We sell pool gear online and I want us to have our own corded robot pool cleaner, with a power supply and a cart that stores and rolls the lot. The buyer is a family with a pool up to 12 by 6 m and 5 m deep. They want floor, walls and waterline done in about two hours, leaves and fine dust both. It should move about 15 m³ of water an hour and hold at least 2.5 litres of debris, up to 1 kg wet. They must be able to empty it without turning it over. Plan on 100,000 a year.

Power is 230 V from a normal European socket, through a 180 W supply that stands outdoors at IP54. Nothing over 30 V DC may go into the water. The cable is 18 m and must not sink. Everything lives in chlorine and sun. People will yank the cleaner out by hand while it is still full, so it has to survive that and drain quickly. Children will poke fingers into it with the lid open, so they mustn't reach the pump. Keep the cleaner under 9 kg and the whole set under 14 kg. Parked, it gets 60 by 70 cm of floor and 1.1 m of height.

Returns kill our margin. The cart should ship partly apart and go together with one screwdriver, the set must survive courier drops, and worn parts should be swappable at home instead of coming back to us. I need the full set at about €200 factory cost, since it has to sell under €900. How it's made and who makes it is up to you.

**Design reasoning**

**What the pool asks for**

The worst load on the hull comes at the pool's edge, not in the water. The cleaner should weigh about 7.5 kg and holds roughly 10 litres when it breaks the surface. At 2 g that is 17.5 × 19.6, or about 350 N on the handle. At 5 m the dry parts see 0.05 MPa. On a wall the weight in water has to stay below what the jet can press on, so I aim at about 5 N and trim with foam and a small steel bar.

**One drive motor, and a jet that steers**

Two drive motors would let the cleaner turn by its tracks. It would still need something to push it along the waterline, and each motor adds a sealed shaft. At €200 I take one gearmotor and let the pump's jet do the sideways work. On four plain wheels that motor would turn only one. With tracks, the right front wheel pulls its track, the track turns the rear roller, and the roller turns the left track.

The gearmotor gives 1.5 N m at 130 rpm. Its 12-tooth pinion runs in a 48-tooth ring inside the front wheel, so the wheel turns at 32.5 rpm and the track, on a 60 mm pitch radius, moves at 12 m/min. With a 256 mm brush that sweeps about 3 m² a minute, or 72 m² of floor in some 24 minutes before overlaps.

A second pinion in the same ring drives the front brush at 130 rpm. I allow the brush 1 N m. That leaves 0.5 × 4 = 2 N m at the wheel, or 33 N at the track, against 5 N of weight and the friction of the running gear. The pinions are acetal, 15 wide. At 1.5 N m the tooth force is 125 N and the root stress about 17 MPa. A 688 bearing sits in the drive flange's nose, 17.5 mm behind the pinion's middle. The gearhead's own face is 35 mm away, too far to hold the mesh alone.

The tracks are TPU loops, moulded 1 % short and stretched on, so there is no tensioner. Front wheels are PA6-GF30. The rear wheels are PBT-GF30 because their journals run in close bushings and must not swell.

**Water path**

Water enters a 150 × 25 slot in the floor at about 1.1 m/s for 15 m³/h, lifts a rubber flap and fills the basket from below. Leaves stay inside a 200 micron mesh and dust in 20 micron pleats. A tray under the hull would hold as much, but the buyer would have to turn the cleaner over, so the basket lifts out under a hinged lid. Inside the mesh it is about 202 × 110 × 154, some 3.3 litres after the inlet chimney.

The pump motor stands upright ahead of the basket. Its three-blade impeller climbs 60 mm per turn, so at 2,800 rpm with no slip it would move about 32 m³/h. I count on half.

For steering, separate valves would need more actuators. I put one rocking half drum over the impeller. In the middle its window meets the top port; turned 42° either way, its edge uncovers a side duct. The side duct is clear after 27°, but the top port would need 48° to close, and by then the window would open the opposite duct by 9°. At 42° I leave a 6° sliver at the top and 3° opposite. Water pressure on the drum is about 17 N and acts through its axis, so friction at the 8 mm stubs is near 0.015 N m. The actuator gives 0.5 N m through a 2:1 bevel pair.

The top port is about 1,900 mm². At 15 m³/h that is 2.2 m/s and at most 9 N of thrust, against 5 N of weight. That is thin on a slimy wall: the tracks need a friction of at least 0.56. If they don't reach it there, more foam must take weight off.

**Keeping it dry, and fingers out**

Both motors, the actuator and the board share one PBT-GF30 housing. Its oval cover sits on a 3 mm O-ring under twelve acetal clips. At 5 m the water presses that cover on with about 1,000 N, so the clips only squeeze the seal. Three shafts leave through lip seals.

Round the intake stand 32 vanes with 5.5 mm or less between their inner edges. The top port's slots are 11.6 wide, but the impeller lies 70 mm below them.

Tracks and brush could still run with the lid open. So a magnet in the lid's liner holds a sealed reed switch closed, 19 mm away on the manifold. The switch sits in the cable's data core, on a side lead of the motor plug, and the housing needs no further opening. Lift the lid and the core falls silent: the supply cuts the 29 V and waits for its start key. The controller starts no motor before it hears the supply on that core, so the key does nothing until the lid is shut.

**Hull and handle**

At 100,000 a year nearly everything is injection moulded, mostly with 1° of draft and walls near 2.6 mm. The hull and its covers are ASA for the sun. The surround carries the handle, so it gets 3 mm and five ribs underneath. If its two side screws take the whole heave, each boss sees 175 N at 21 mm from the tub wall. That is 37 MPa at a 10 mm root, too close to what ASA bears, so a web stands under each boss. Eight columns of windows at the rear drain the hull through a rubber flap as the nose comes up.

**Supply and cable**

The 18 m cable has 1 mm² cores, 0.62 Ω out and back. At 5.3 A it loses 3.3 V, so I send 29 V and the 24 V motors still see 25.7 V. The copper weighs 19 g/m and a foamed jacket about 21, against 44 g/m of water displaced. A swivel takes out the twist, and a clamp on the tub takes the pull before it reaches the plug.

A vented supply case would be easier to cool but harder to keep at IP54. At 94 % efficiency 180 W loses only 11.5 W, so I close the case and spread the heat into its walls with a bent aluminium sheet.

**The cart**

A flat tray would need its own width beyond the tracks and hold puddles. Two PP arms lie under the tracks instead, with ridges between them that centre the cleaner. The cart stands on 178 mm wheels behind and the arms' feet in front, with the cleaner's weight between them. The post is sawn from aluminium extrusion and anodised, light and cheap at this length. For shipping, the arms come off their tongues with four screws, and the handle loop comes off the post with two, which also hold the supply's bracket.

People will lift the loaded cart over steps. At 2 g that is 12.9 × 19.6, or about 250 N on the handle. In PP I estimate that its front shell would start to yield near 120 N, at some 30 MPa. At 250 N the same shell sees about 63 MPa, so both shells are sun-stabilised PA6-GF30, which bears about 100 when moist. With only one of them in the stiffer plastic, that one would take more than its share.

**Assembly and service**

In the drive flange the bearing goes in first, then the gearmotor's shaft is drawn through it against an anvil in the empty seal seat, and the seal goes in last. Otherwise the shaft would push the bearing onto the seal. The closed housing is leak-tested before it enters the tub. Then come nose, surround, covers, basket, lid, brushes, wheels and tracks.

A track change means unclipping a side panel and undoing one screw per wheel. The panel's barbs release from inside the tub, and the front one sits beside the motor housing. The front brush's screws lie behind the front wheels.

Taking out the front brush or the rear roller means wheels off on both sides, so their worn sleeves are cut off in place. A spare sleeve comes slit lengthwise, wraps round the tube and is held by six 2.5 mm nylon ties in the gaps between its tabs. At 1 N m the front sleeve has to hold 56 N on its 18 mm radius. A tie that keeps 20 N of pull presses on with 126 N, so at a friction of 0.3 six of them hold about 225 N.

**Check against the brief**

- Parked size: met, 502 × 593 × 996 mm against 600 × 700 × 1,100.
- Masses: to be weighed. I count about 7.5 kg for the cleaner against 9, and 12.2 kg for the set plus 0.7 kg for the cable against 14.
- Debris: met, about 3.3 litres against 2.5; 1 kg wet to be tested in the basket.
- Emptying from above: met.
- Supply power: met. The motors take 133 W and the cable loses about 17 W, against 180 W. How hot the closed case gets in the sun isn't shown and has to be worked out before release.
- 30 V limit: not shown. The nominal 29 V leaves 1 V for the converter's tolerance, ripple and faults, so the supply needs an over-voltage cut-off below 30 V, which isn't in the model yet. European socket: met.
- Fingers: met at the pump as drawn, with 5.5 mm between the vanes against 5.6 for the smallest child's test finger. That is close, so the moulded gaps must be held to 5.5 and gauged. The lid switch stops all motors until the lid is shut and the supply's start key pressed again.
- 15 m³/h, two-hour cleaning, wall climbing, 5 m depth, IP54, floating cable, sun and chlorine: to be tested.
- Heave: missed. I estimate 35 MPa in the handle. The tub still has many sharp inner corners. The handle is hardly better off than the bare boss at 37, so it needs deeper ribs, still to be sized so that fingers and the impeller cover pass under them, and the tub's loaded corners need radii.
- Quick draining: to be tested.
- One screwdriver: met, six cross-head screws.
- Courier drops: to be tested.
- Home repair: met for the basket, swapped whole with its filters. Missed for a filter alone: the inner basket in front of it can't pass the handle, whose pressed-in pins must become removable. The sleeves of the front brush and the rear roller change with the wheels on, and their ties hold four times the brush's pull by the sum above; the grip has to be tested. Sleeves and tracks are to be tried with real users.
- €200: not costed. The single drive motor, the shared housing, moulded parts and the sawn post serve it.

One more test: the cart's handle has to pass a pull of 250 N. Until it does, the cart is for rolling, not for carrying upstairs.

The model below doesn't yet have the hull handle's deeper ribs, the radii in the tub's loaded corners, the supply's over-voltage cut-off or removable pins in the basket's handle. I hold its release for all four, and until the supply's heat in the sun is worked out.

design.py (build123d, millimetres) builds the pieces and their assembly, and ends with product, the parts list, where each made piece names the folder of its shop programs. Its other words: bodies: what moves as one, the first standing still; joins: how the copies of a body hold; joints: a tree, each at 0 in the pose drawn; after: joints that move first; holds_by: the pair that keeps a setting, or hand, or load; loose: taken away before the rest moves; couples: gears, screws, belts and cables; cables: drawn only; order: each copy with the way it comes from, and how far; show: about six seconds of the product at work; comes_out: pulls right out; slack: loose by nature, but captive; limbs: a latch, tab or flap that bends as part of its piece; carries: the load of its use; yearly: how many are made in a year; spec: the ratings, loads, sizes and flows of such a product; drives: what moves each axis; tools: tool points with their payload. Part 1 of 5:

FILE: design.py
"""Corded tracked pool cleaner, stored on its caddy with its power supply."""
import math
from functools import cache

from build123d import *


# The cleaner's own frame: x to its right, y forward from the front axle, z up from under the tracks.
# Wheels, bushings and panels are built along z, which is their distance from the cleaner's middle.


def oblong(x0, x1, y0, y1, r=0):
    """The corners (x, y, radius) of a rectangle."""
    return [(x0, y0, r), (x1, y0, r), (x1, y1, r), (x0, y1, r)]


def facing(y, z, tilt):
    """A plane of the caddy that looks to the rear, leaning forward by tilt."""
    return Plane((0, y, z), (1, 0, 0), (0, -math.cos(math.radians(tilt)), math.sin(math.radians(tilt))))


# ---- Mouldings
WALL, SHELL = 2.6, 3  # the second is the surround's, by whose handle the full cleaner is lifted
DRAFT = 1.0
FINE_DRAFT = 0.6  # ribs, bores and teeth
GAP = 0.25  # at the seams of the hull, which the pump sucks on
PILOT, PASS, BOSS, WELL = 3.1, 4.4, 7.8, 9.0  # for 3.9 thread-forming screws: pilot, clearance, boss, room for the head
SMALL_PILOT, SMALL_PASS, SMALL_BOSS = 2.3, 3.3, 6.0  # for 2.9 screws

# ---- Running gear
TRACK_MODULE, TRACK_TEETH, FRONT_TEETH, REAR_TEETH = 3, 94, 40, 20
FRONT_R, REAR_R = TRACK_MODULE * FRONT_TEETH / 2, TRACK_MODULE * REAR_TEETH / 2  # to the middle of the band
BAND, TREAD, LUG = 3, 3.5, 5  # band, outer ribs, inner teeth
TRACK_STRETCH = 1.3  # the band is moulded so much inside its path, 1 % short, and is drawn as moulded
WHEELBASE = 300
FRONT_AXLE = (0, FRONT_R + BAND / 2 + TREAD)
REAR_AXLE = (-math.sqrt(WHEELBASE**2 - (FRONT_R - REAR_R) ** 2), REAR_R + BAND / 2 + TREAD)
RAKE = math.degrees(math.asin((FRONT_R - REAR_R) / WHEELBASE))
TRACK_IN, TRACK_OUT = 164, 200
PANEL_FACE, PANEL_INSET = 206, 3  # the panel leaves a rim of the track in view
GEAR_MODULE, PINION_TEETH, RING_TEETH, BACKLASH = 2, 12, 48, 0.4
GEAR_IN, GEAR_OUT, CROSS_PIN = 166, 181, 167.8  # the pinions' faces, and the pin that drives the first
MESH = GEAR_MODULE * (RING_TEETH - PINION_TEETH) / 2
DRIVE_ANGLE, BRUSH_ANGLE = 150, -58  # where the two pinions stand in the ring gear
DRIVE_AXLE, BRUSH_AXLE = ((MESH * math.cos(math.radians(a)), FRONT_AXLE[1] + MESH * math.sin(math.radians(a))) for a in (DRIVE_ANGLE, BRUSH_ANGLE))
STUB_D, STUB_END, STUB_BOSS = 28, 190, 180  # the front wheel's fixed axle
BUSH_D, BUSH_IN, BUSH_OUT = 33, 161.5, 193  # its bushing
JOURNAL_D, HEXAGON = 26, 22  # the rear wheel's stub
REAR_BUSH_D, ARM_IN, ARM_OUT = 32.4, 146, 162.5  # its bushing, and the chassis arm that holds it
REAR_BRUSH_R, REAR_TUBE_D, REAR_HALF = 38, 48, 140
FRONT_BRUSH_R, FRONT_TUBE_D, FRONT_HALF = 35.5, 36, 128
TUBE_KEYS, TUBE_KEY = 4, 3  # keys inside the brush tubes, and their width
TUBE_WALL, REAR_FINS, FRONT_FINS = 2, (12, 0), (12, 8)  # fins: how many, and their sweep
HOLDER_IN, HOLDER_OUT = 158, 160.6  # the plates that carry the front brush
HOLDER_SCREWS = [(-4, 108), (-27, 30)]
PANEL_POSTS = [(84, 29), (84, -29), (208, 17), (208, -17)]  # along and across the line between the axles
PANEL_CLIPS = (68, 222)  # along that line
PANEL_STOP, CLIP_CATCH = 184, 144
HEXAGON_IN, HEXAGON_OUT, BRUSH_HEXAGON, SPINDLE_D = 133, 146, 11, 14
SEAT_IN, SEAT_OUT = 149, 171  # the rear bushing's seat
EYE_IN, EYE_D = 133, 19  # the brush holder's eye

# ---- Chassis tub: corners (x, y, radius) of half its plan
FLOOR, TUB_TOP = 16, 200
TUB_FOOT = [(0, 30, 700), (146, 18, 10), (146, -277, 52), (0, -281, 1500)]
TUB_HEAD = [(0, 33, 700), (152, 21, 10), (152, -298, 56), (0, -302, 1500)]
FRONT_RIM, FRONT_RIM_HALF = 100, 135  # the rim is low under the nose, where the status lamp shines through
TUB_RIM = [(70, 138), (-70, 138), (-128, 131), (-350, 203)]
FRONT_TUNNEL, REAR_TUNNEL = FRONT_BRUSH_R + 2, REAR_BRUSH_R + 4
BAY_Y = -181  # middle of the inlet and the basket
INLET, THROAT = (150, 25), 44  # the slot in the floor, and the top of its throat

# ---- Skin. Surround: half rings (x, y, z) from the middle of its back to the middle of the handle
HEM = [(0, -309, 179), (61, -308, 178), (118, -301, 174), (156, -277, 166), (171, -226, 148), (177, -175, 132), (180, -130, 120), (180.5, -96, 121),
       (177.5, -73, 147), (170, -44, 185), (153, -18, 215), (122, 2, 239), (69, 18, 254), (0, 24, 259)]
CREASE = [(0, -307, 195), (61, -306, 194), (116.5, -299, 190), (153.5, -274.5, 182), (169, -225, 165), (175, -175, 149), (177.7, -133, 137), (178.2, -104, 137),
          (176, -84, 155), (168.8, -52, 191), (150, -24, 220), (119, -1, 246), (67, 16, 262), (0, 22, 267)]
WAIST = [(0, -294, 217), (59, -293.3, 216), (110, -286, 213), (145, -264, 207), (162, -222, 196), (168.8, -175, 186), (171.5, -134, 179), (171.7, -110, 180),
         (169.8, -90, 193), (161.5, -63, 217), (140.5, -40, 238), (110, -20, 256), (62, -6, 269), (0, -1, 274)]
SEAM = [(0, -291, 237.9), (58, -290.3, 237.9), (107, -282.7, 237), (141, -261, 234.5), (159, -221, 229.9), (164.5, -175, 224.6), (165.5, -135, 220),
        (165, -115, 220), (161, -96, 229), (150, -73, 240), (130, -55, 251), (100, -39, 261), (57, -28, 270), (0, -24, 274)]
LEDGE = [(0, -266, 236), (52, -266, 236), (98, -264, 235), (128, -252, 232), (142, -218, 227.5), (146, -175, 222.5), (148, -136, 218.5), (151, -114, 218.5),
         (152, -99, 228), (143, -79, 239), (124.5, -62, 250), (96, -46, 260), (54.5, -35.5, 269), (0, -32, 273)]
LIP = [(0, -265, 227), (52, -265, 227), (97.7, -263, 226), (127.2, -251.3, 223), (141, -217.8, 218.5), (145, -175, 214), (147, -136, 211), (150, -114.3, 211),
       (150.8, -99.6, 221), (142, -80, 232), (123.7, -63, 243), (95.5, -47, 253), (54.2, -36.5, 261), (0, -33, 265)]
STATIONS = [0, 6, 11, 15.5, 20, 25, 29.5, 32.5, 35.5, 39.5, 43.5, 48, 53.5, 60]  # spacing of those points along the rings
HANDLE_RIBS, HANDLE_RIB, HANDLE_RIB_DROP = 5, 1.7, 3  # under the handle: how many, their tips, and how far the middle one hangs under its edges
# Nose: half plans (x, y) at each height
NOSE = {78: [(0, 50), (70, 48), (125, 42), (156, 27), (169, -5), (175, -50), (179.7, -95), (170, -150), (0, -190)],
        145: [(0, 36), (68, 34), (121, 28), (153, 13), (167.8, -17), (173.9, -54), (173.9, -95), (164.2, -148), (0, -186)],
        208: [(0, 15), (62, 11), (110, -2), (137, -18), (154, -37), (161.7, -62), (162, -95), (154, -144), (0, -180)]}
NOSE_TOP, NOSE_BACK = 208, -105
NOSE_EDGE = [(90, 83), (34, 83), (25, 113), (10, 132), (-20, 134), (-70, 124), (NOSE_BACK + 0.2, 124), (NOSE_BACK + 0.5, 151), (-84, 152.5), (-62, 175), (-50, 195),
             (-45, 230), (90, 230)]
# Lid and impeller cover
LID_FRONT, TONGUE_HALF, TONGUE_TIP = -111, 50, -56
RIDGE = [(-330, 240), (-285, 254), (-235, 263), (-170, 266), (-110, 267), (-50, 264), (40, 255)]
SKIN = 3  # upright thickness of both
GRILLE = [(0, -226, 300), (46, -230, 12), (30, -277, 14), (0, -280, 100)]
OUTLET = [(-127, 212, 12), (-64, 228, 10), (-49, 200, 10), (-94, 143, 11), (-119, 162, 30)]  # corners (y, z, radius)
CABLE_AT, GROMMET_SEAT, GROMMET_D, CABLE_D, MAINS_D = (-71, -24), 218, 23, 7.5, 6.5
CABLE_SLOT, CLAMP_AT, CLAMP_SCREWS, CLAMP_GAP = 8, (-24, 124), 11, 6.3  # the cable's anchor inside the left wall, and what it squeezes it to
OUTLET_WINDOW = [(-122, 209, 8), (-66, 223, 6), (-54, 200, 6), (-80, 167, 4), (-115, 167, 5)]  # in the surround
OUTLET_MOUTH = [(-107, 201, 4), (-70, 201, 3), (-62, 193, 3), (-81, 167.6, 3), (-107, 167.6, 4)]  # on the manifold
OUTLET_CATCH, OUTLET_TONGUES = 132, [((-110.8, 189), 90, 5), ((-88.4, 204.2), 0, 2.2)]  # where the barbs catch; each tongue's place, turn and half width
OUTLET_LUGS, OUTLET_FOOT = (7, 5.3), 147.7  # from each tongue to the lug that faces it inside the duct; the bezel's lowest edge
SURROUND_SCREW, NOSE_SCREW, LIFT_BOSS = (-95, 159), (-96, 143), 9.6
SURROUND_SEAT, NOSE_SEAT = 175.3, 173.7  # the faces that their countersunk heads lie in
COVER_SCREW, COVER_SEAT = (45.4, -84), 213  # under the lid's tongue
COVER_HALF, BULKHEAD = 132, -45  # the impeller cover under the handle, and the wall that closes the hull beside it
LAMP_WINDOW, LAMP_Z = [(0, 5, 60), (30, 0, 1), (0, -5, 60)], 106  # in the nose
HINGE, HINGE_X, HINGE_FLOOR, HINGE_SCREW_Y = (-282, 226), 47, 206, -268.5  # the lid's hinge
SHELF = [(-259.5, 237.6), (-277, 241.5)]  # under the grille
LINER_FLOOR, LINER_SCREWS = 207, [(62, -135), (68, -236)]
LATCH_SCREW, LATCH_X, LATCH_TOP, LATCH_ROOT, CATCH = (41, -69.5), (35.5, 46.5), 249, 224, 246.4  # the lid's latch
FINGER_HALF = 46  # the pocket in front of it
PIN_D, PIN_SEAT, PIN_EYE = 3, 2.9, 3.25  # hinge pins: size, press seat, running eye

# ---- Inside the tub
SPRING_AT = [(x, BAY_Y + y) for x in (-92, 92) for y in (-50, 50)]  # they press the basket against the lid
SPRING_D, SPRING_WIRE, SPRING_FREE, SPRING_COILS = 14, 1, 24, 4
SKIRT_ROW, SKIRT_END, SKIRT_TIP = 34, 104, 8  # the soft strips round the inlet
SKIRT_PLUGS = [(s * x, BAY_Y + y) for s in (-1, 1)
               for x, y in [*((x, y) for x in (7, 38, 64, 110) for y in (-SKIRT_ROW, SKIRT_ROW)), (SKIRT_END, -8), (SKIRT_END, 8)]]
# Drain windows in front of the rear brush
DRAIN_PITCH, DRAIN_ROWS, DRAIN_SLANT = 22, [(-252, -243), (-259.5, -254.4)], 20
FLAP_PLUGS, PLUG_D = [(s * x, -274) for s in (-1, 1) for x in (11, 30, 72)], 4
POCKET, POCKET_FLOOR, PLATE_SEAT, PLATE_SCREWS = oblong(-190, -124, 18.6, 70, 4), 123, 158, [(-198, 45), (-116, 45)]  # the floats' pockets
BALLAST, BALLAST_AT, BALLAST_HOLES, BALLAST_SEAT = (20, 76, 10), (-126, -66), 25, 28
RAIL = ((-236, 71.6), (-36, 113))  # with the rear arm, it keeps the track from walking inward
REAR_ARM = [(-229, 69), (-325, 59, 24), (-325, 16.1, 17), (-229, 17)]
NOSE_FLOAT, FLOAT_HALF = (118, 200), 133  # its heights, and half its width
# The room that it leaves for the gears, and on the left for the cable and a hand on its plug; on the right it carries the gearmotor
FLOAT_ROOM = [(-140, -60), (-140, 60), (-122, 60), (-122, 2), (-62, 2, 8), (-54, -2, 8), (-30, -2, 6), (-24, 8, 8), (24, 8, 8), (30, -2, 6), (56, -2, 10), (58, -60)]
FLUTE_PITCH = 7

# ---- Basket, about the middle of the bay
BASKET, BASKET_FLOOR, BASKET_TOP, BASKET_DRAFT, BASKET_WALL = (112, 66), 42, 196, 0.7, 2.4
PANE_HALF, PANE_Z, PANE_HIGH, PLEAT = (94, 48), 120, 66, 7  # half widths of the long and the short pane
INNER_INSET = BASKET_WALL + PLEAT + 0.2
DOOR_FLOOR, DOOR_PIN, CHIMNEY_TOP, CHECK_PLUGS = 36, (-68.5, 46.5), 62, [(x, -11.6) for x in (-55, 0, 55)]
BAIL_Z, BAIL_EYE, DOOR_CATCH = 200.5, 4.4, 52

# ---- Motor unit
UNIT, UNIT_REACH = oblong(-98, 104, -98, 6, 51.9), 52  # its oval plan
UNIT_WALL, UNIT_FLOOR, UNIT_RIM, UNIT_TOP, UNIT_LID, UNIT_BRIM = 3, 58.5, 105.6, 110, 113.2, 8
UNIT_LEGS, UNIT_SEAT = [(x, y) for x in (-78, 78) for y in (-74, -36)], 44
# About where, and turned by
CLIPS = [((x, -46), turn) for x, turns in ((-46, (40, 90, 140)), (-36, (0, 180)), (3, (0, 180)), (42, (0, 180)), (52, (-35, -106, -145))) for turn in turns]
CLIP_HALF = 10
PUMP_AT, PUMP_D, PUMP_END, PUMP_SCREWS, PUMP_TABS = (0, -58), 63, 34, 20, 96
ACTUATOR_AT, ACTUATOR_SCREWS, GUIDE_SCREWS, GUIDE_SEAT = (0, -8), 12, 22, 122
GUIDE_TOP, THRUST_TOP, THRUST_HALF, THRUST_TIP, THRUST_PLAY = 156, 164, 5, 2.2, 0.2  # the guide's sleeve, and its finger behind the bevel wheel
SHAFT_D, SHAFT_FLAT, SHAFT_THREAD, SEAL_D, SEAL_WIDTH, PUMP_PILOT = 8, 3, 8.5, 16, 5, 18
ACTUATOR_SHAFT, ACTUATOR_FLAT, ACTUATOR_TIP, ACTUATOR_SEAL = 6, 2.3, 134, 12
GEARMOTOR_D, GEARMOTOR_END, GEARMOTOR_FACE, GEARMOTOR_SCREWS, DRIVE_NOSE = 36, 47, 138, 14, 164
BEARING_D, BEARING_RACE, BEARING_WIDTH, BEARING_SEAT, NOSE_D = 16, 10.6, 5, 153.5, 21.4  # a 688 behind the seal, in the nose that the chassis holds
NECK_D, NECK_END, NECK_EARS, NECK_TURN, NECK_RING = 49.4, 122.4, 28, -60, 41  # the gearmotor's neck; its O-ring seals on the flange's spigot
BOARD, BOARD_AT, BOARD_HOLES = (48, 60), (-58, -46, 76), [(x, y) for x in (-20, 20) for y in (-26, 26)]
SOCKET_AT, DESICCANT_AT = (-77, -29), (60, -68)
SIGHT_AT, SIGHT_FACE, SIGHT_SCREWS, GLASS = (-24, 92), 12.7, 18, 2.4
SIGHT_RING = oblong(-12.2, 12.2, -5.5, 5.5, 5.4)  # the line of its O-ring
BARREL_Z, BARREL_R, BARREL_Y, BARREL_FLOOR = 176, 41.3, (-94, -22), 147.5  # the diverter's barrel
SHROUD_R, SHROUD_END, IMPELLER_TOP, TIP_GAP = 33, 129, 146, 0.6
GUARD_VANES, GUARD_R = 32, (35.7, 40)  # they leave 5.5 between them, too little for a child's finger
SWING, PORT, PORT_Y, PORT_SLOTS = 42, 24, (-90.5, -27.5), 5  # the diverter's travel each way; half the angle of the top port, and its length
SIDE_DUCT = [(30, -93), (30, -44), (60, -47, 30), (100, -62, 60), (156, -69), (156, -105.5), (100, -100, 60), (62, -93, 60)]
DUCT_END, DUCT_FLOOR, DUCT_ROOF = 147.5, 168.6, 199
DUCT_RAMP = [(37, 194.8), (58, DUCT_ROOF)]  # the roof dips to the barrel
HOOD_HALF, HOOD_MOUTH, HOOD_TOP = 33.3, -96.2, 251  # the top outlet's hood
FRONT_COLUMN, REAR_COLUMN, DUCT_SCREWS = (35, -12), (68, -74), [(52, -101.5), (126, -56)]
BEVEL_MODULE, BEVEL_PINION, BEVEL_WHEEL = 1.5, 12, 24
SWITCH_AT, SWITCH_SEAT, SWITCH_SCREWS, SWITCH_EAR = (-90, -93), 210, 14, 2.2  # the lid's reed switch, on the manifold
MAGNET, MAGNET_AT = (20, 7, 7), (-90, -119.5)  # it lies in the lid's liner, behind the switch

# ---- Caddy, in the product's frame: the origin lies on the floor under its axle
WHEEL_R, WHEEL_IN, WHEEL_WIDTH, RIM_R, SPOKES, SPOKE_TURN, AXLE_D = 89, 206, 45, 68, 5, 26, 10
AXLE_HALF = WHEEL_IN + WHEEL_WIDTH - 9
ARM_TOP, ARM_ROOT, ARM_SCREWS, TONGUE_TOP = 104, 157, [(124, 174), (124, 204)], 75
ARM_FLANK = [(184, ARM_TOP, 3), (189.5, 76, 6), (191.5, -5)]
ARM_RIDGE = [(149, ARM_TOP + 10, 3), (TRACK_IN - 1.7, ARM_TOP + 10, 3), (TRACK_IN - 1, ARM_TOP)]  # it stands between the tracks and centres the cleaner
ARM_SECTION = [(99, -5), (102, 90, 6), (143, 90, 4), *ARM_RIDGE, *ARM_FLANK]
ARM_END = [(499, -40), (497, 9, 4), (488, 15, 5), (474, 62, 60), (459, ARM_TOP + 1, 14), (380, ARM_TOP + 11)]
ARM_PROFILE = [(ARM_ROOT, 15), (441, 38), (467, 0), (493, 0), (470, 62), (436, 120), (ARM_ROOT + 2, 120)]
CLEANER = Pos(0, 439, ARM_TOP)
BASE_FRONT, BASE_SLOPE, POST_LEAN = 72, 28, 6.5
BASE, BASE_FACE, POST = facing(BASE_FRONT, 0, 0), facing(-46, 138, BASE_SLOPE), facing(93, 325, POST_LEAN)
HANDLE, SUPPLY = facing(122, 838, -13.5), facing(-18, 629, 58)
BASE_OUTLINE = [(0, 348, 420), (164, 312, 48), (175, 20)]
BASE_SCREWS, BASE_BOSS = [(s * 148, 215) for s in (-1, 1)], 58
RIB_X, RIB_Y, RIB_TOP = 12, 190, 322  # the ribs behind the post
BASE_FLUTES = (200, 312)  # the heights between which its sides are ribbed
CLEAT_Y, CLEAT_SCREWS, RECESS = 134, 22, 18
POST_SECTION, POST_WALL, POST_ENDS, POST_BOLTS, POST_PEGS = (84, 26, 8), 1.6, (-150, 432), (-120, -25), (392, 418)
POST_SPARE_HOLE, SPACER_D, SPACER_WALL, SPACER_LENGTH = 70, 8, 1, POST_SECTION[1] - POST_WALL
LOOP = [(0, 161, 1500), (160, 150, 36), (204, -24, 55), (0, -62, 400)]
LOOP_WINDOW = [(0, 129, 1500), (132, 122, 18), (165, 30, 22), (0, 16, 850)]
LOOP_HALF, LOOP_SCREWS, NECK_FOOT = 18, [(s * x, y) for s in (-1, 1) for x, y in ((107, 138), (124, 0))], 698
NECK_FLARE, LOOP_NOTCH = [(778, 0), (783, 2), (788, 7), (804, 9)], 25  # heights at which the neck blends into the loop, and how far; half the notch over it
HOOK_FOOT, HOOK_HALF, HOOK_DEPTH = -52, 104, 28
HOOK_PEGS, HOOK_PEG_D = [(-62, -34), (62, -34)], 9.4
# ---- Supply, in its own frame: y up its face, z out of it
SUPPLY_FACE, SUPPLY_RIM, SUPPLY_LOOP = oblong(-102, 102, 0, 166, 9), 11, oblong(-68, 68, 120, 148, 12)
SUPPLY_TUB, SUPPLY_DEPTH, SUPPLY_DRAFT = oblong(-96, 96, 11, 117, 9), 62, 5
SUPPLY_SCREWS, SUPPLY_JOINT = [(-78, 26), (78, 26), (-65, 103), (65, 103)], -15
SEAL_CORD, SEAL_ROOM, GASKET, GASKET_ROOM = 2.5, 1.6, 1, 0.8  # the seals under the top and the inlet, free and squeezed
NICHE, NICHE_FROM, NICHE_ROOF = 4, 58, -17  # each socket sits in a niche of the wall
GROOVE_ROWS, GROOVE_DEPTH = range(-50, -21, 7), 1  # the grooves in the low wall are blind
BUTTON_AT, BUTTON_D, INLET_AT = (0, 52), 42, (86, -36)
KEY_TONGUE = (6, 14)  # half its width, and its root's distance from the switch
# The 4 x 2 inch standard
CONVERTER, CONVERTER_AT, CONVERTER_HOLES = (101.6, 50.8, 29), (0, 65, -52), [(x, y) for x in (-47.63, 47.63) for y in (-22.23, 22.23)]
CONVERTER_FEET = [(CONVERTER_AT[0] + x, CONVERTER_AT[1] + y) for x, y in CONVERTER_HOLES]
SPREADER, SPREADER_HALF, SPREADER_TOP, SPREADER_HOLE, GLUE = 1.5, 56, -14, 7, 0.1  # it takes the converter's heat to the tub's floor and walls
GAP_PAD = (85, 45, 7)
TERMINALS = 44  # from the converter's middle
KEY_BOARD, KEY_BOARD_AT, KEY_BOARD_Z, KEY_BOARD_HOLES = (104, 40), (-14, BUTTON_AT[1]), -11.6, [(-36, 0), (47, 0)]
# ---- What hangs on the cables: place and direction
SUPPLY_PLUG_AT, SWIVEL_AT, MAINS_PLUG_AT = ((188, 212, 620), (-0.14, 0, 1)), ((-165, 250, 790), (0.57, 0, 0.82)), ((-114, 164, 28), (-0.88, 0.25, -0.4))
# The coil on its hook, loop by loop from the rear: left, right, top and bottom, and y at its middle
COIL = [(-186, 150, 872, 488, 190), (-190, 128, 866, 652, 198), (-204, 158, 884, 478, 199), (-226, 166, 896, 462, 206), (-182, 142, 868, 498, 209),
        (-196, 158, 876, 470, 212), (-252, 194, 908, 446, 217),
        (-214, 176, 888, 456, 224), (-230, 184, 882, 466, 228), (-240, 204, 902, 440, 232), (-200, 168, 874, 478, 237), (-222, 190, 890, 452, 243),
        (-232, 210, 904, 430, 248), (-208, 222, 896, 402, 252)]
COIL_SKEW = 0.17
BOARD_PLUGS = {"J1": (-17, -14), "J2": (11, -14), "J3": (17, 13), "J4": (3, 25)}  # supply, pump, drive, actuator
KEY_PLUGS = {"J1": (-45, -10), "J2": (-45, 10)}  # from the converter, to the socket
POWER_PINS = [(-2.1, 2.75), (2.1, 2.75), (2.1, -2.75)]  # Mini-Fit Jr: plus, minus and data
SOCKET_PINS = [(-2.6, 1.5), (2.6, 1.5), (0, -3)]  # the same on the cable's sockets

CUT, KEEP = Mode.SUBTRACT, Mode.INTERSECT
SIDE = Plane.YZ  # outlines in (y, z), heights along x
UP, DOWN, RIGHT, LEFT = (0, 0, 1), (0, 0, -1), (1, 0, 0), (-1, 0, 0)


# ---------------------------------------------------------------- features
def lean(height, draft=DRAFT):
    return abs(height) * math.tan(math.radians(draft))


def polar(r, angle, about=(0, 0)):
    return about[0] + r * math.cos(math.radians(angle)), about[1] + r * math.sin(math.radians(angle))


def mirrored(half):
    """A whole outline from its right half."""
    return [*half, *((-p[0], *p[1:]) for p in reversed(half) if p[0])]


def hexagon(flats):
    return [polar(flats / math.sqrt(3), 60 * k) for k in range(6)]


def outline(corners, z=0, inset=0):
    """A closed wire through corners (x, y, radius), moved inward by inset."""
    points = [Vector(c[0], c[1], z) for c in corners]
    turn = math.copysign(1, sum(a.cross(b).Z for a, b in zip(points, points[1:] + points[:1])))
    bends = []
    for k, (corner, p) in enumerate(zip(corners, points)):
        a, b = (p - points[k - 1]).normalized(), (points[(k + 1) % len(points)] - p).normalized()
        p += Vector(-a.Y - b.Y, a.X + b.X) * (turn * inset / (1 + a.dot(b)))
        r = max(corner[2] - inset * turn * math.copysign(1, a.cross(b).Z), 0.3) if len(corner) > 2 and corner[2] else 0
        half = math.acos(a.dot(b)) / 2
        bends.append((p - a * r * math.tan(half), p + (b - a).normalized() * r * (1 / math.cos(half) - 1), p + b * r * math.tan(half), r))
    edges = []
    for (start, middle, end, r), following in zip(bends, bends[1:] + bends[:1]):
        edges += [Edge.make_three_point_arc(start, middle, end)] if r else []
        edges += [Edge.make_line(end, following[0])] if (following[0] - end).length > 1e-6 else []
    return Wire(edges)


def stacked(corners, levels, at=Plane.XY):
    """An outline lofted straight through levels (height, inset)."""
    return Solid.make_loft([at * outline(corners, z, inset) for z, inset in levels], ruled=True)


def drafted(corners, z0, z1, draft=DRAFT, inset=0, at=Plane.XY):
    """An outline at z0, drawn to z1 and narrowing on the way (widening, if the draft is negative)."""
    if not draft:
        return Solid.extrude(at * Face(outline(corners, z0, inset)), at.z_dir * (z1 - z0))
    return stacked(corners, [(z0, inset), (z1, inset + lean(z1 - z0, draft))], at)


def across(profile, half=300):
    """A side profile (y, z) drawn right across."""
    return drafted(profile, -half, half, 0, at=SIDE)


def block(x0, x1, y0, y1, z0, z1):
    return Solid.make_box(x1 - x0, y1 - y0, z1 - z0, Plane((x0, y0, z0)))


def turned(profile, place=(0, 0), at=Plane.XY):
    """A profile (radius, height) revolved about an upright axis through place."""
    return at * Pos(*place) * Solid.revolve(Plane.XZ * Face(outline(profile)), 360, Axis.Z)


def post(place, z0, z1, d, draft=FINE_DRAFT, at=Plane.XY):
    """A round boss or hole, d across at its tip z1 and wider at its root z0."""
    return turned([(0, z0), (d / 2 + lean(z1 - z0, draft), z0), (d / 2, z1), (0, z1)], place, at)


def bore(place, z0, z1, d, at=Plane.XY):
    return post(place, z0, z1, d, 0, at)


def pilot(place, mouth, end, d=PILOT, at=Plane.XY):
    """A thread-forming screw's hole, with its lead-in."""
    way = math.copysign(1, end - mouth)
    return turned([(0, mouth - way), (d / 2 + 0.5, mouth - way), (d / 2 + 0.5, mouth), (d / 2, mouth + 0.6 * way), (d / 2 - lean(end - mouth, 0.55), end), (0, end)],
                  place, at)


def rib(a, b, z0, z1, tip=1.4, at=Plane.XY):
    """A rib from a to b, rooted at z0."""
    n = Vector(a[1] - b[1], b[0] - a[0]).normalized() * (tip / 2 + lean(z1 - z0, FINE_DRAFT))
    return drafted([(a[0] + n.X, a[1] + n.Y), (a[0] - n.X, a[1] - n.Y), (b[0] - n.X, b[1] - n.Y), (b[0] + n.X, b[1] + n.Y)], z0, z1, FINE_DRAFT, at=at)


def both(*shapes):
    """Features of the right side, and their images on the left."""
    return [*shapes, *(s.mirror(Plane.YZ) for s in shapes)]


def around(shape, count, start=0):
    return [shape.rotate(Axis.Z, start + 360 * k / count) for k in range(count)]


def rounded_top(solid, z, r):
    """The solid with its edges at height z filleted."""
    return solid.fillet(r, [e for e in solid.edges() if all(abs((e @ t).Z - z) < 1e-4 for t in (0, 0.5, 1))])


def half_ring(points, stations):
    """A smooth curve that leaves and meets the middle plane squarely."""
    points = [Vector(p) for p in points]
    ways = [Vector(points[1].X / (stations[1] - stations[0]), 0, 0), Vector(-points[-2].X / (stations[-1] - stations[-2]), 0, 0)]
    return Edge.make_spline(points, ways, parameters=list(stations), scale=False)


def lofted(strips, stations, caps=()):
    """Symmetric faces through strips of half rings, each lofted smooth; caps are flat rings."""
    faces = [f for strip in strips for f in Shell.make_loft([Wire([half_ring(r, stations)]) for r in strip]).faces()]
    return [*both(*faces), *(Face(Wire(both(half_ring(r, stations)))) for r in caps)]


def skinned(strips, stations, caps=()):
    """The solid that those faces close."""
    solid = Solid(Shell(lofted(strips, stations, caps))).fix()
    return solid if solid.volume > 0 else Solid(solid.wrapped.Reversed())


def sheet(height, xs, ys, top, bottom):
    """A sculpted skin over a grid, from bottom to top above its height."""
    rows = [Wire([Edge.make_spline([(x, y, height(x, y) + top) for x in xs], parameters=list(xs))]) for y in ys]
    return Solid.extrude(Shell.make_loft(rows).faces()[0], (0, 0, bottom - top))


def between(rows, t):
    """The value at t, straight between the rows (t, value)."""
    (t0, a), (t1, b) = next((pair for pair in zip(rows, rows[1:]) if t <= pair[1][0]), rows[-2:])
    return a + (b - a) * (t - t0) / (t1 - t0)


def lower_of(a, b, blend):
    """The lower of two heights, rounded over where they cross."""
    return min(a, b) - max(blend - abs(a - b), 0) ** 2 / (4 * blend)


def ease(t):
    t = min(max(t, 0), 1)
    return t * t * (3 - 2 * t)


# ---------------------------------------------------------------- the cleaner's skin
def surround_rings(depth):
    """The surround's six rings, depth under its outer face."""
    rings = [[Vector(p) for p in ring] for ring in (HEM, CREASE, WAIST, SEAM, LEDGE, LIP)]
    out = []
    for k, ring in enumerate(rings):
        wide = [Vector(-ring[1].X, ring[1].Y, ring[1].Z), *ring, Vector(-ring[-2].X, ring[-2].Y, ring[-2].Z)]
        row = []
        for i, p in enumerate(ring):
            steps = [rings[j + 1][i] - rings[j][i] for j in (k - 1, k) if 0 <= j < len(rings) - 1]
            a, b = ((wide[i + 2] - wide[i]).cross(step).normalized() for step in (steps[0], steps[-1]))
            row.append(p - (a + b) * (depth / (1 + a.dot(b))))
        out.append(row)
    return out


def spread(ring, factor, z=None):
    """A ring scaled about the cleaner's middle, and laid flat at z if that is given."""
    return [Vector(p.X * factor, -140 + (p.Y + 140) * factor, p.Z if z is None else z) for p in ring]


def strips_of(rings):
    return [rings[0:2], rings[1:4], rings[3:5], rings[4:6]]


@cache
def surround_shell():
    outer, inner = surround_rings(0), surround_rings(SHELL)
    return skinned([*strips_of(outer), *strips_of(inner), [outer[0], inner[0]], [outer[5], inner[5]]], STATIONS)


@cache
def surround_body(depth):
    """All that lies under the surround's face."""
    rings = surround_rings(depth)
    foot, crown = spread(rings[0], 1.05, 0), spread(rings[5], 0.1, 225)
    return skinned([[foot, rings[0]], *strips_of(rings), [rings[5], crown]], STATIONS, [foot, crown])


@cache
def nose_body(depth):
    rings = []
    for z, plan in NOSE.items():
        wide = [(-plan[1][0], plan[1][1]), *plan, (-plan[-2][0], plan[-2][1])]
        ways = [Vector(b[1] - a[1], a[0] - b[0]).normalized() for a, b in zip(wide, wide[2:])]
        rings.append([Vector(*p, z - depth * (z == NOSE_TOP)) + way * (depth * 1.03 - 0.4 * depth / WALL * (z == NOSE_TOP)) for p, way in zip(plan, ways)])
    return skinned([rings], (0, 7, 12.5, 16.3, 20, 24.5, 29, 35, 50), [rings[0], rings[-1]])


def seam_height(y):
    return between([SEAM[0][1:], SEAM[6][1:]], min(y, SEAM[6][1]))


def roof(x, y):
    """Height of the lid: a crown that rolls down to the seam, a duct's hump along its middle and a scoop on each side."""
    x = abs(x)
    crown = sum(between(RIDGE, y + dy) for dy in (-15, 0, 15)) / 3 - (24 - 6 * ease((-190 - y) / 70)) * (x / 150) ** 2
    crown += 4 * ease((70 - x) / 35) * ease((-130 - y) / 50) * ease((y + 285) / 40)
    crown -= 9 * ease((x - 55) / 22) * ease((150 - x) / 30) * ease((-118 - y) / 16) * ease((y + 235) / 100)
    reach = ((x / SEAM[6][0]) ** 4.5 + (max(LID_FRONT - y, 0) / (LID_FRONT - SEAM[0][1])) ** 4.5) ** (1 / 4.5)
    return lower_of(crown, seam_height(y) + SKIN + 1.2 + 150 * (1 - min(reach, 1.25)), 14)


def brow(x, y):
    """Height of the impeller cover: the lid's crown, diving under the handle to the nose."""
    return lower_of(roof(x, y), NOSE_TOP + SKIN + 3.5 + 62 * (1 - min(math.hypot(x / 188, (y - LID_FRONT) / 120), 1.3) ** 2), 8)


@cache
def lid_sheet(top, bottom):
    return sheet(roof, range(-200, 201, 10), range(-325, -14, 10), top, bottom)


@cache
def cover_sheet(top, bottom):
    return sheet(brow, range(-192, 193, 12), range(-140, 41, 10), top, bottom)


def lid_plan():
    side = half_ring([(x - 0.8 * (x > 100), y + 0.8 * (y < -250), 0) for x, y, _ in SEAM], STATIONS)
    dome = Solid.extrude(Face(Wire(both(side))), (0, 0, 300))
    return dome & drafted(mirrored([(TONGUE_HALF, TONGUE_TIP, 3), (TONGUE_HALF + 2, LID_FRONT, 6), (200, LID_FRONT), (200, -320)]), 100, 290, 0)


COVER_PLAN = mirrored([(0, 14, 250), (100, -6, 70), (COVER_HALF, -28, 20), (COVER_HALF, -70), (142.2, -80.4), (148.5, -90), (151.2, -96), (160.6, -105),
                       (164.2, LID_FRONT + 0.2),
                       (TONGUE_HALF + 2.2, LID_FRONT + 0.2, 5.8), (TONGUE_HALF + 0.2, TONGUE_TIP + 0.2, 3.2)])


def rear_tunnel(grow):
    """The room of the rear brush. Its lower wall slants away, so that the drain flap has room to open."""
    (y, z), r, slant = REAR_AXLE, REAR_TUNNEL + grow, math.radians(DRAIN_SLANT)
    corner = y + r * math.tan(math.pi / 4 - slant / 2)
    return across([(corner + (z + r) * math.tan(slant), 0), (corner, z + r, r - 0.2), (y - 90, z + r), (y - 90, 0)])


@cache
def tub_body(inset):
    """The tub as a solid, less the tunnels of its two brushes."""
    body = Solid.make_loft([outline(mirrored(TUB_FOOT), FLOOR, inset), outline(mirrored(TUB_HEAD), TUB_TOP, inset)], ruled=True)
    (y, z), r = BRUSH_AXLE, FRONT_TUNNEL + inset
    front_tunnel = across([(y - r - 0.7, 0), (y - r + 0.7, z + r, r - 0.5), (y + 90, z + r), (y + 90, 0)])
    return body.cut(front_tunnel, rear_tunnel(inset), *([block(-200, 200, -350, 100, 0, FLOOR + inset)] if inset else []))


def under_rim(drop, taper=0):
    """All under the tub's rim, dropped by so much; toward the side cores it falls by taper."""
    profile = [*TUB_RIM, (TUB_RIM[-1][0], -30), (TUB_RIM[0][0], -30)]
    notch = drafted(oblong(-FRONT_RIM_HALF, FRONT_RIM_HALF, 8, 90), FRONT_RIM - drop, 150, -DRAFT, -drop)
    return stacked(profile, [(-240, drop + taper), (-140, drop), (140, drop), (240, drop + taper)] if taper else [(-240, drop), (240, drop)], SIDE) - notch


def on_panel(along, up=0):
    """(y, z) of a place on the side panel."""
    return polar(up, 90 + RAKE, polar(-along, RAKE, FRONT_AXLE))


def teardrop(grow, z):
    """The track's line, grown by so much: the front axle at the origin, the rear axle along -x."""
    front, rear, a = (0, 0), (-WHEELBASE, 0), 90 + RAKE
    p = lambda r, angle, about: (*polar(r + grow, angle, about), z)
    return Wire([Edge.make_three_point_arc(p(FRONT_R, -a, front), p(FRONT_R, 0, front), p(FRONT_R, a, front)),
                 Edge.make_line(p(FRONT_R, a, front), p(REAR_R, a, rear)),
                 Edge.make_three_point_arc(p(REAR_R, a, rear), p(REAR_R, 180, rear), p(REAR_R, -a, rear)),
                 Edge.make_line(p(REAR_R, -a, rear), p(FRONT_R, -a, front))])


# ---------------------------------------------------------------- chassis
def flutes():
    """The fine upright ribs round the back of the tub."""
    ribs = []
    foot, head = (outline(mirrored(plan), z).edges() for plan, z in ((TUB_FOOT, FLOOR), (TUB_HEAD, TUB_TOP)))
    for low, high in zip(foot, head):
        count = round(high.length / FLUTE_PITCH)
        for t in ((k + 0.5) / count for k in range(count)):
            a, b, along = low @ t, high @ t, high % t
            if b.Y < -135:
                out = Vector(-along.Y, along.X, 0)
                ends = [a + (b - a) * ((z - FLOOR) / (TUB_TOP - FLOOR)) for z in (80, 199)]
                ribs.append(Solid.make_loft([Wire.make_polygon([p + along * u + out * v for u, v in ((-2.3, -0.5), (-0.6, 1), (0.6, 1), (2.3, -0.5))])
                    for p in ends], ruled=True))
    return ribs


def brim():
    """It closes the hull: it reaches out to the nose, and behind that to the surround"""
    front, rear = nose_body(WALL + GAP) & block(-200, 200, NOSE_BACK, 60, 90, 150), surround_body(SHELL + GAP) & block(-200, 200, -320, NOSE_BACK, 120, 200)
    return [half - under_rim(3, -1) for half in (front, rear)]


def rail():
    return rib(*RAIL, ARM_IN, ARM_OUT, 2, SIDE)


def clip_slots():
    """Where the side panel's clips pass the tub's right wall."""
    slots = []
    for along, way in zip(PANEL_CLIPS, (-1, 1)):
        slots.append(drafted([on_panel(along + way * u, v) for u, v in ((-2.2, -7.6), (1.15, -7.6), (1.15, 7.6), (-2.2, 7.6))], 141, 152, -FINE_DRAFT, at=SIDE))
    return slots


def side_holes():
    """What each side core pierces through the tub's wall."""
    return [*clip_slots(), *(pilot(p, HOLDER_IN, 142, at=SIDE) for p in HOLDER_SCREWS),
            pilot(SURROUND_SCREW, SURROUND_SEAT - 3.5, 151.5, at=SIDE), pilot(NOSE_SCREW, NOSE_SEAT - 2.9, 151.5, at=SIDE)]


def drive_hole():
    """It holds the drive's nose, and so the pinion, at its distance from the front axle."""
    return post(DRIVE_AXLE, 156, 142, NOSE_D - 0.04, at=SIDE)


def clamp_holes():
    return [post((CLAMP_AT[0] + s * CLAMP_SCREWS, CLAMP_AT[1]), -153, -145, PASS, at=SIDE) for s in (-1, 1)]


def pocket_room():
    return drafted(POCKET, PLATE_SEAT + 1, POCKET_FLOOR, FINE_DRAFT, at=SIDE)


def drain_windows():
    return [drafted(oblong(x + 1.6, x + DRAIN_PITCH - 1.6, *row), FLOOR + WALL, 60, -FINE_DRAFT) for x in range(-4 * DRAIN_PITCH, 4 * DRAIN_PITCH, DRAIN_PITCH)
            for row in DRAIN_ROWS]


def plug_holes():
    return [post(p, 78, 64, PLUG_D) for p in FLAP_PLUGS]


def rear_seat():
    return turned([(0, 140), (JOURNAL_D / 2 + 1, 140), (JOURNAL_D / 2 + 1, SEAT_IN), (REAR_BUSH_D / 2, SEAT_IN),
                   (REAR_BUSH_D / 2 + lean(SEAT_OUT - SEAT_IN - 0.6, FINE_DRAFT), SEAT_OUT - 0.6), (REAR_BUSH_D / 2 + 0.8, SEAT_OUT), (0, SEAT_OUT)], REAR_AXLE,
                   SIDE)


def make_chassis():
    floor = FLOOR + WALL
    with BuildPart() as tub:
        # The tub, with its flutes and the brim on its rim
        add(tub_body(0))
        add(flutes())
        add(brim())
        add(under_rim(0, 1), mode=KEEP)
        add(both(block(140, 152, 12, 26, 135.2, 140) - nose_body(WALL + GAP - 0.02)), mode=CUT)  # its front corners, under the nose
        # Each side: rail, bosses for the covers with their web, rear arm, axle stub on its cheek, posts and the float pocket's frame
        side = [rail(), post(SURROUND_SCREW, 148, SURROUND_SEAT - 3.5, LIFT_BOSS, at=SIDE), post(NOSE_SCREW, 148, NOSE_SEAT - 2.9, BOSS, at=SIDE),
                rib((NOSE_SCREW[0], 100), NOSE_SCREW, 147.5, ARM_OUT - 0.5, 2.6, SIDE), rib((NOSE_SCREW[0], 136), SURROUND_SCREW, 147.5, NOSE_SEAT - 3.4, 2.8, SIDE),
                drafted(REAR_ARM, 145, ARM_OUT, at=SIDE) - drafted(REAR_ARM, ARM_IN + 2.8, ARM_OUT + 1, -DRAFT, WALL, SIDE)
                - drafted(oblong(130, ARM_IN - 0.04, -330, -238), 10, 80, FINE_DRAFT),
                post(REAR_AXLE, ARM_IN + 1, SEAT_OUT, REAR_BUSH_D + 4.6, at=SIDE),
                post(FRONT_AXLE, 146, STUB_END, STUB_D, at=SIDE) - post(FRONT_AXLE, STUB_END + 1, 147.5, STUB_D - 5.8, at=SIDE),
                post(FRONT_AXLE, 146, STUB_BOSS, BOSS, at=SIDE),
                post(FRONT_AXLE, 144, 148.9, 45, at=SIDE) - drafted(oblong(130, 145.9, -60, 60), 10, 100, FINE_DRAFT)
                - post(FRONT_AXLE, STUB_END + 1, 147.5, STUB_D - 5.8, at=SIDE),
                *(rib(polar(13, a, FRONT_AXLE), polar(18, a, FRONT_AXLE), 146, BUSH_IN, 2, SIDE) for a in (90, 180, 270)),
                *(post(p, 145, HOLDER_IN, BOSS, at=SIDE) for p in HOLDER_SCREWS), *(post(p, 145, PLATE_SEAT, BOSS, at=SIDE) for p in PLATE_SCREWS),
                *(post(on_panel(*p), 145, PANEL_STOP, 12.4, at=SIDE) - post(on_panel(*p), PANEL_STOP + 1, 148.5, 8.3, at=SIDE) for p in PANEL_POSTS),
                drafted(POCKET, 145, PLATE_SEAT, inset=-2.3, at=SIDE)]
        add([*both(*side), post(DRIVE_AXLE, 146, 153, NOSE_D + 4.8, at=SIDE)])
        # Hollow it
        add(tub_body(WALL) & under_rim(-5), mode=CUT)
        # Inside: back of the float pocket, lug for the covers, the hinge's pillar and its rib
        inside = [drafted(oblong(POCKET_FLOOR - 2.9, 146.5, -192.8, -121.2, 2), floor - 1, 72.4), drafted(oblong(146.7, 150, -116, -74), 112, 166, FINE_DRAFT),
                  post((HINGE_X, HINGE_SCREW_Y), 45, HINGE_FLOOR, 13.4) & (tub_body(1) + block(0, 90, -290, -250, 190, 220)),
                  rib((HINGE_X, HINGE_SCREW_Y - 6), (HINGE_X, -303), 70, 176, 1.2) & tub_body(1)]
        add(both(*inside))
        # Inlet throat, spring seats, legs for the motor unit and the ballast
        add([drafted(oblong(-INLET[0] / 2, INLET[0] / 2, BAY_Y - INLET[1] / 2, BAY_Y + INLET[1] / 2, 1), floor - 1, THROAT, FINE_DRAFT, -2.4),
             *(bore(p, floor - 1, floor + 3, SPRING_D - 2 * SPRING_WIRE + 0.4) for p in SPRING_AT), *(post(p, floor - 1, UNIT_SEAT + 1, 13.2) for p in UNIT_LEGS),
             *(post((BALLAST_AT[0], BALLAST_AT[1] + s * BALLAST_HOLES), floor - 1, BALLAST_SEAT, BOSS) for s in (-1, 1))])
        # Ribs between the drain windows
        arch = rear_tunnel(WALL + 2) & tub_body(1)
        add([rib((k * DRAIN_PITCH, -238), (k * DRAIN_PITCH, -290 if abs(k) != 2 else -262), floor - 2, 84, 1.3) & arch for k in range(-3, 4)])
        # Pockets, seats, windows and screw holes
        add([*both(pocket_room(), rear_seat(), *side_holes(), pilot(FRONT_AXLE, STUB_BOSS, 149, at=SIDE),
                   *(pilot(p, PLATE_SEAT, 146.3, at=SIDE) for p in PLATE_SCREWS),
                   *(drafted(oblong(y - 4, y + 4, FRONT_AXLE[1] - 1.7, FRONT_AXLE[1] + 1.7), STUB_END - 12, STUB_END + 1, -DRAFT, at=SIDE) for y in (-13, 13)),
                   post((HINGE_X, HINGE_SCREW_Y), 44, HINGE_FLOOR - WALL, WELL), bore((HINGE_X, HINGE_SCREW_Y), 200, 210, PASS)),
             drafted(oblong(-INLET[0] / 2, INLET[0] / 2, BAY_Y - INLET[1] / 2, BAY_Y + INLET[1] / 2, 1), FLOOR - 1, THROAT + 1, -FINE_DRAFT), drive_hole(),
             *drain_windows(), *plug_holes(), *clamp_holes(),
             *(block(x - 8, x, y - 8, y + 8, UNIT_SEAT, UNIT_SEAT + 2) for x, y in UNIT_LEGS),  # the unit slides into its sockets from the left
             *(bore(p, FLOOR - 1, floor + 1, PLUG_D) for p in SKIRT_PLUGS), *(bore(p, floor, floor + 4, 8.6) for p in SPRING_AT),
             *(turned([(0, FLOOR - 1), (WELL / 2 + 0.3, FLOOR - 1), (WELL / 2, UNIT_SEAT - WALL), (PASS / 2, UNIT_SEAT - WALL), (PASS / 2, UNIT_SEAT),
                       (BOSS / 2 + 0.2, UNIT_SEAT), (BOSS / 2 + 1, UNIT_SEAT + 2), (0, UNIT_SEAT + 2)], p) for p in UNIT_LEGS),
             *(pilot((BALLAST_AT[0], BALLAST_AT[1] + s * BALLAST_HOLES), BALLAST_SEAT, floor - 0.6) for s in (-1, 1))], mode=CUT)
    return tub.part


def plug(place, z):
    """A rubber stem with a head that is pulled through its hole and seats at z."""
    r = PLUG_D / 2
    return turned([(0, z - 4), (r - 0.05, z - 4), (r - 0.05, z), (r + 0.7, z), (r + 0.7, z + 1), (1.2, z + 3), (0, z + 3)], place)


def make_drain_flap():
    with BuildPart() as flap:
        # A sheet that follows the rear tunnel down to the floor
        add(rear_tunnel(-0.03) - rear_tunnel(-2))
        add(block(-4 * DRAIN_PITCH - 4, 4 * DRAIN_PITCH + 4, -281, -240, FLOOR + 0.3, 90), mode=KEEP)
        # Pull-through plugs
        add([(plug(p, 74.15) + bore(p, 66, 72, PLUG_D - 0.1)) - rear_tunnel(-1) for p in FLAP_PLUGS])
        # Holes for the hinge screws and their driver
        add(both(bore((HINGE_X, HINGE_SCREW_Y), 40, 80, WELL + 1)), mode=CUT)
    return flap.part


def make_cable_clamp():
    """A saddle that presses the cable on the tub's wall with two teeth; the cable lies along y"""
    r, top = CABLE_D / 2 + 0.2, 10.4
    with BuildPart() as clamp:
        add(drafted(oblong(-CLAMP_SCREWS - 5, CLAMP_SCREWS + 5, -8, 8, 4), 2 * r, top))
        # Bosses, cheeks and teeth
        add([*both(post((CLAMP_SCREWS, 0), 2 * r + 1, 0, BOSS), rib((r + 1, -7), (r + 1, 7), 2 * r + 1, 1, 1.8), rib((r + 1, 0), (CLAMP_SCREWS, 0), 2 * r + 1, 1, 1.8)),
             *(drafted(oblong(-r - 1, r + 1, y - 1.2, y + 1.2), 2 * r + 0.2, CLAMP_GAP, 20) for y in (-4, 4))])
        add(both(pilot((CLAMP_SCREWS, 0), 0, top + 1)), mode=CUT)
    return clamp.part

def make_skirt():
    with BuildPart() as skirt:
        # Two rows and two ends
        add([block(-128, 128, BAY_Y + y - 4, BAY_Y + y + 4, FLOOR - 2, FLOOR) for y in (-SKIRT_ROW, SKIRT_ROW)])
        add([block(x - 4, x + 4, BAY_Y - SKIRT_ROW, BAY_Y + SKIRT_ROW, FLOOR - 2, FLOOR) for x in (-SKIRT_END, SKIRT_END)])
        # Their slit lips
        add([rib((x + 0.6, BAY_Y + y), (x + 25, BAY_Y + y), FLOOR - 1, SKIRT_TIP) for x in (k * 25.6 - 128 for k in range(10)) for y in (-SKIRT_ROW, SKIRT_ROW)])
        add([rib((x, BAY_Y - SKIRT_ROW + 3), (x, BAY_Y + SKIRT_ROW - 3), FLOOR - 1, SKIRT_TIP) for x in (-SKIRT_END, SKIRT_END)])
        # Pull-through plugs
        add([plug(p, FLOOR + WALL) for p in SKIRT_PLUGS])
    return skirt.part


def make_side_plate():
    """About the middle of its screws; the same on both sides."""
    half = (PLATE_SCREWS[1][0] - PLATE_SCREWS[0][0]) / 2
    with BuildPart() as plate:
        with BuildSketch(Plane.XY.offset(PLATE_SEAT)):
            RectangleRounded(72, 58, 5)
            SlotCenterToCenter(2 * half, 11)
            with GridLocations(2 * half, 0, 2, 1):
                Circle(PASS / 2, mode=CUT)
        extrude(amount=2.2)
    return plate.part


def make_float():
    with BuildPart() as block_of_foam:
        add(drafted(oblong(-32.4, 32.4, -25.1, 25.1, 4), PLATE_SEAT - 0.1, POCKET_FLOOR + 0.1, 1.5))
    return block_of_foam.part


def make_ballast():
    with BuildPart() as bar:
        Box(*BALLAST, align=(Align.CENTER, Align.CENTER, Align.MIN))
        with GridLocations(0, 2 * BALLAST_HOLES, 1, 2):
            Hole(2.25)
    return bar.part


def make_spring():
    with BuildPart() as spring:
        with BuildSketch():
            Circle(SPRING_D / 2)
            Circle(SPRING_D / 2 - SPRING_WIRE, mode=CUT)
        extrude(amount=DOOR_FLOOR - FLOOR - WALL)
    return spring.part


# ---------------------------------------------------------------- covers
def countersink(place, face):
    return turned([(0, face - 8), (PASS / 2, face - 8), (PASS / 2, face - 1.55), (3.75, face), (3.9, face + 4), (0, face + 4)], place, SIDE)


def screw_pad(place, seat):
    """A flat inside a sloping skin, which lies on the chassis's boss."""
    y, z = place
    return drafted(oblong(seat + 0.1, seat + 4, y - 5.5, y + 5.5), z - 6, z + 11, -FINE_DRAFT)


def hinge_pocket():
    return drafted(oblong(HINGE_X - 8.3, HINGE_X + 8.3, -286.4, -258), HINGE_FLOOR + 2.5, 250, -FINE_DRAFT)


def outlet_window():
    return (drafted(OUTLET_WINDOW, 154, 190, -FINE_DRAFT, 0.1, SIDE) - surround_body(SHELL + 1.5)).solids().sort_by(SortBy.VOLUME)[-1]


def bulkhead():
    x = COVER_HALF + 0.3 + GAP
    return drafted([(x, BULKHEAD + 0.8), (175, BULKHEAD + 0.8), (175, BULKHEAD - 0.8), (x + 1.6, BULKHEAD - 0.8), (x + 1.6, -69.5), (x, -69.5)], NOSE_TOP + GAP, 260,
                   -FINE_DRAFT)


def upstand():
    """A low lip inside the seam, on which the lid closes"""
    def within_seam(low, high):
        rings = [spread([Vector(p) for p in SEAM], factor, z) for factor, z in ((low, 210), (high, 250))]
        return skinned([rings], STATIONS, rings)
    return ((within_seam(0.995, 0.992) - within_seam(0.98, 0.983)) & lid_sheet(-SKIN - GAP, -80)
            & block(-200, 200, -320, LID_FRONT - 2, 200, 260)) - surround_body(1.2)


def handle_ribs():
    """They follow the handle from bulkhead to bulkhead, evenly spaced between its hem and its lip, and take its bending"""
    x, high, ribs = COVER_HALF + 1.3, 40, []
    room = drafted(mirrored([(175, 40), (175, BULKHEAD), (x, BULKHEAD), (x, LID_FRONT)]), NOSE_TOP, 290, 0)
    for share in ((k + 1) / (HANDLE_RIBS + 1) for k in range(HANDLE_RIBS)):
        tip = [Vector(a) * (1 - share) + Vector(b) * share - Vector(0, 0, 4 * HANDLE_RIB_DROP * share * (1 - share)) for a, b in zip(HEM, LIP)]
        wide = [Vector(-tip[1].X, tip[1].Y), *tip, Vector(-tip[-2].X, tip[-2].Y)]
        ways = [Vector(b.Y - a.Y, a.X - b.X).normalized() for a, b in zip(wide, wide[2:])]
        rings = [[p + way * (side * (HANDLE_RIB / 2 + lean(z, FINE_DRAFT))) + Vector(0, 0, z) for p, way in zip(tip, ways)]
                 for side, z in ((-1, 0), (1, 0), (1, high), (-1, high))]
        ribs.append(skinned([[rings[k - 1], rings[k]] for k in range(4)], STATIONS) & room & surround_body(1.2))
    return ribs


def make_surround():
    with BuildPart() as surround:
        add(surround_shell())
        # Cheeks for the lid's hinges
        cheeks = drafted(oblong(HINGE_X - 11, HINGE_X + 11, -300, HINGE_SCREW_Y + 4.9), 240, HINGE_FLOOR, FINE_DRAFT) & surround_body(1.2)
        add(both(cheeks - (drafted(oblong(HINGE_X - 8.5, HINGE_X + 8.5, -310, -286.2), 245, 200, -FINE_DRAFT) & surround_body(SHELL + 0.2))))
        add(both(screw_pad(SURROUND_SCREW, SURROUND_SEAT - 3.5) & surround_body(1.2)))
        # Bulkheads in the handle's legs, and the lid's seat
        add([*both(bulkhead() & surround_body(1.2)), upstand()])
        add(handle_ribs())
        # Hinge pockets, outlet windows and screw holes
        add(both(hinge_pocket(), bore((HINGE_X, HINGE_SCREW_Y), 200, 212, PASS), outlet_window(), countersink(SURROUND_SCREW, SURROUND_SEAT)), mode=CUT)
    return surround.part


def lamp_window(inset=0):
    return drafted(mirrored([(x, z + LAMP_Z, r) for x, z, r in LAMP_WINDOW]), -38, -60, -FINE_DRAFT, inset, Plane.XZ)


def slot_tongue(inset):
    """It closes the cable's slot in the impeller cover."""
    x, y = CABLE_AT
    plan = oblong(x - CABLE_SLOT / 2 + GAP, x + CABLE_SLOT / 2 - GAP, y + GROMMET_D / 2 + 3, y + 24)
    return drafted(plan, NOSE_TOP - 2 - inset, 250, FINE_DRAFT, inset) & cover_sheet(-1.4 * inset, -80)


def make_nose():
    with BuildPart() as nose:
        # The shell, trimmed to the wheel arches
        add(nose_body(0))
        add(nose_body(WALL) + block(-100, 100, -100, 0, 60, 100), mode=CUT)
        add(both(screw_pad(NOSE_SCREW, NOSE_SEAT - 2.9) & nose_body(1.2)))
        add(across(NOSE_EDGE), mode=KEEP)
        # Opening under the impeller cover, lamp window and screw holes
        add([drafted(mirrored([(0, 12, 200), (96, -10, 30), (122, -28, 8), (122, -60)]), NOSE_TOP - 4, NOSE_TOP + 1, 0), lamp_window(),
             *both(countersink(NOSE_SCREW, NOSE_SEAT))], mode=CUT)
        add(slot_tongue(0))
        add(slot_tongue(1.8), mode=CUT)
    return nose.part


def make_nose_float():
    """It leaves the cleaner light enough in water for its jet to hold it on a wall"""
    with BuildPart() as block_of_foam:
        add(nose_body(WALL + 0.1) & drafted(oblong(-FLOAT_HALF, FLOAT_HALF, -37, 60), *NOSE_FLOAT, 1.5))
        add([drafted(FLOAT_ROOM, NOSE_FLOAT[0] - 1, NOSE_TOP, -1.5), drafted(oblong(-150, -54, -60, 60), 178, NOSE_TOP, -1.5)], mode=CUT)
    return block_of_foam.part


def make_status_window():
    with BuildPart() as window:
        add(lamp_window(0.1) & (Pos(0, -0.2, 0) * nose_body(0)))
        add((Pos(0, -0.3, 0) * nose_body(WALL)), mode=CUT)
    return window.part


def cover_well(inset):
    x, y = COVER_SCREW
    return drafted(oblong(x - 6.8, x + (7.2 if inset else 8.2), y - 6.8, y + 6.8, 4), COVER_SEAT + inset, 272, -FINE_DRAFT, inset)


def finger_pocket(inset):
    """In front of the lid's tongue; the latch's barbs catch under its floor."""
    return drafted(oblong(-FINGER_HALF - WALL, FINGER_HALF + WALL, -66, -20), CATCH + inset, 275, -FINE_DRAFT, inset)


def cable_slot():
    x, y = CABLE_AT
    return drafted(oblong(x - CABLE_SLOT / 2, x + CABLE_SLOT / 2, y, 20), NOSE_TOP - 1, 260, -FINE_DRAFT)


def make_impeller_cover():
    edge = drafted(COVER_PLAN, NOSE_TOP + GAP, 280, FINE_DRAFT, -0.3) & block(-200, 200, LID_FRONT + 0.5, 50, 200, 290)
    under = cover_sheet(-1.5, -80)
    with BuildPart() as cover:
        # The skin, with a skirt round its front
        add(cover_sheet(0, -80) & edge)
        add(cover_sheet(-SKIN, -90) & drafted(COVER_PLAN, NOSE_TOP - 1, 280, FINE_DRAFT,
            2.1).fuse(drafted(oblong(-170, 170, -130, -49), NOSE_TOP - 1, 280, FINE_DRAFT)), mode=CUT)
        # Screw wells, which stand under the lid's tongue
        add(both((cover_well(0) & under) - (block(0, 60, -100, -60, 256, 280) - edge)))
        # The finger pocket and the cable's well
        add([finger_pocket(0) & edge & under, post(CABLE_AT, 260, GROMMET_SEAT, GROMMET_D + 11) & under])
        add([*both(cover_well(WALL - 0.2) & block(0, 90, -100, 0, 200, 257), bore(COVER_SCREW, 200, 220, PASS)), finger_pocket(WALL),
             post(CABLE_AT, 260, GROMMET_SEAT + 2.4, GROMMET_D + 6), bore(CABLE_AT, 210, 225, GROMMET_D), cable_slot()], mode=CUT)
    return cover.part


def liner_joint(place):
    """Height at which a well of the liner meets its boss on the lid."""
    return round(roof(*place) - SKIN - 12)
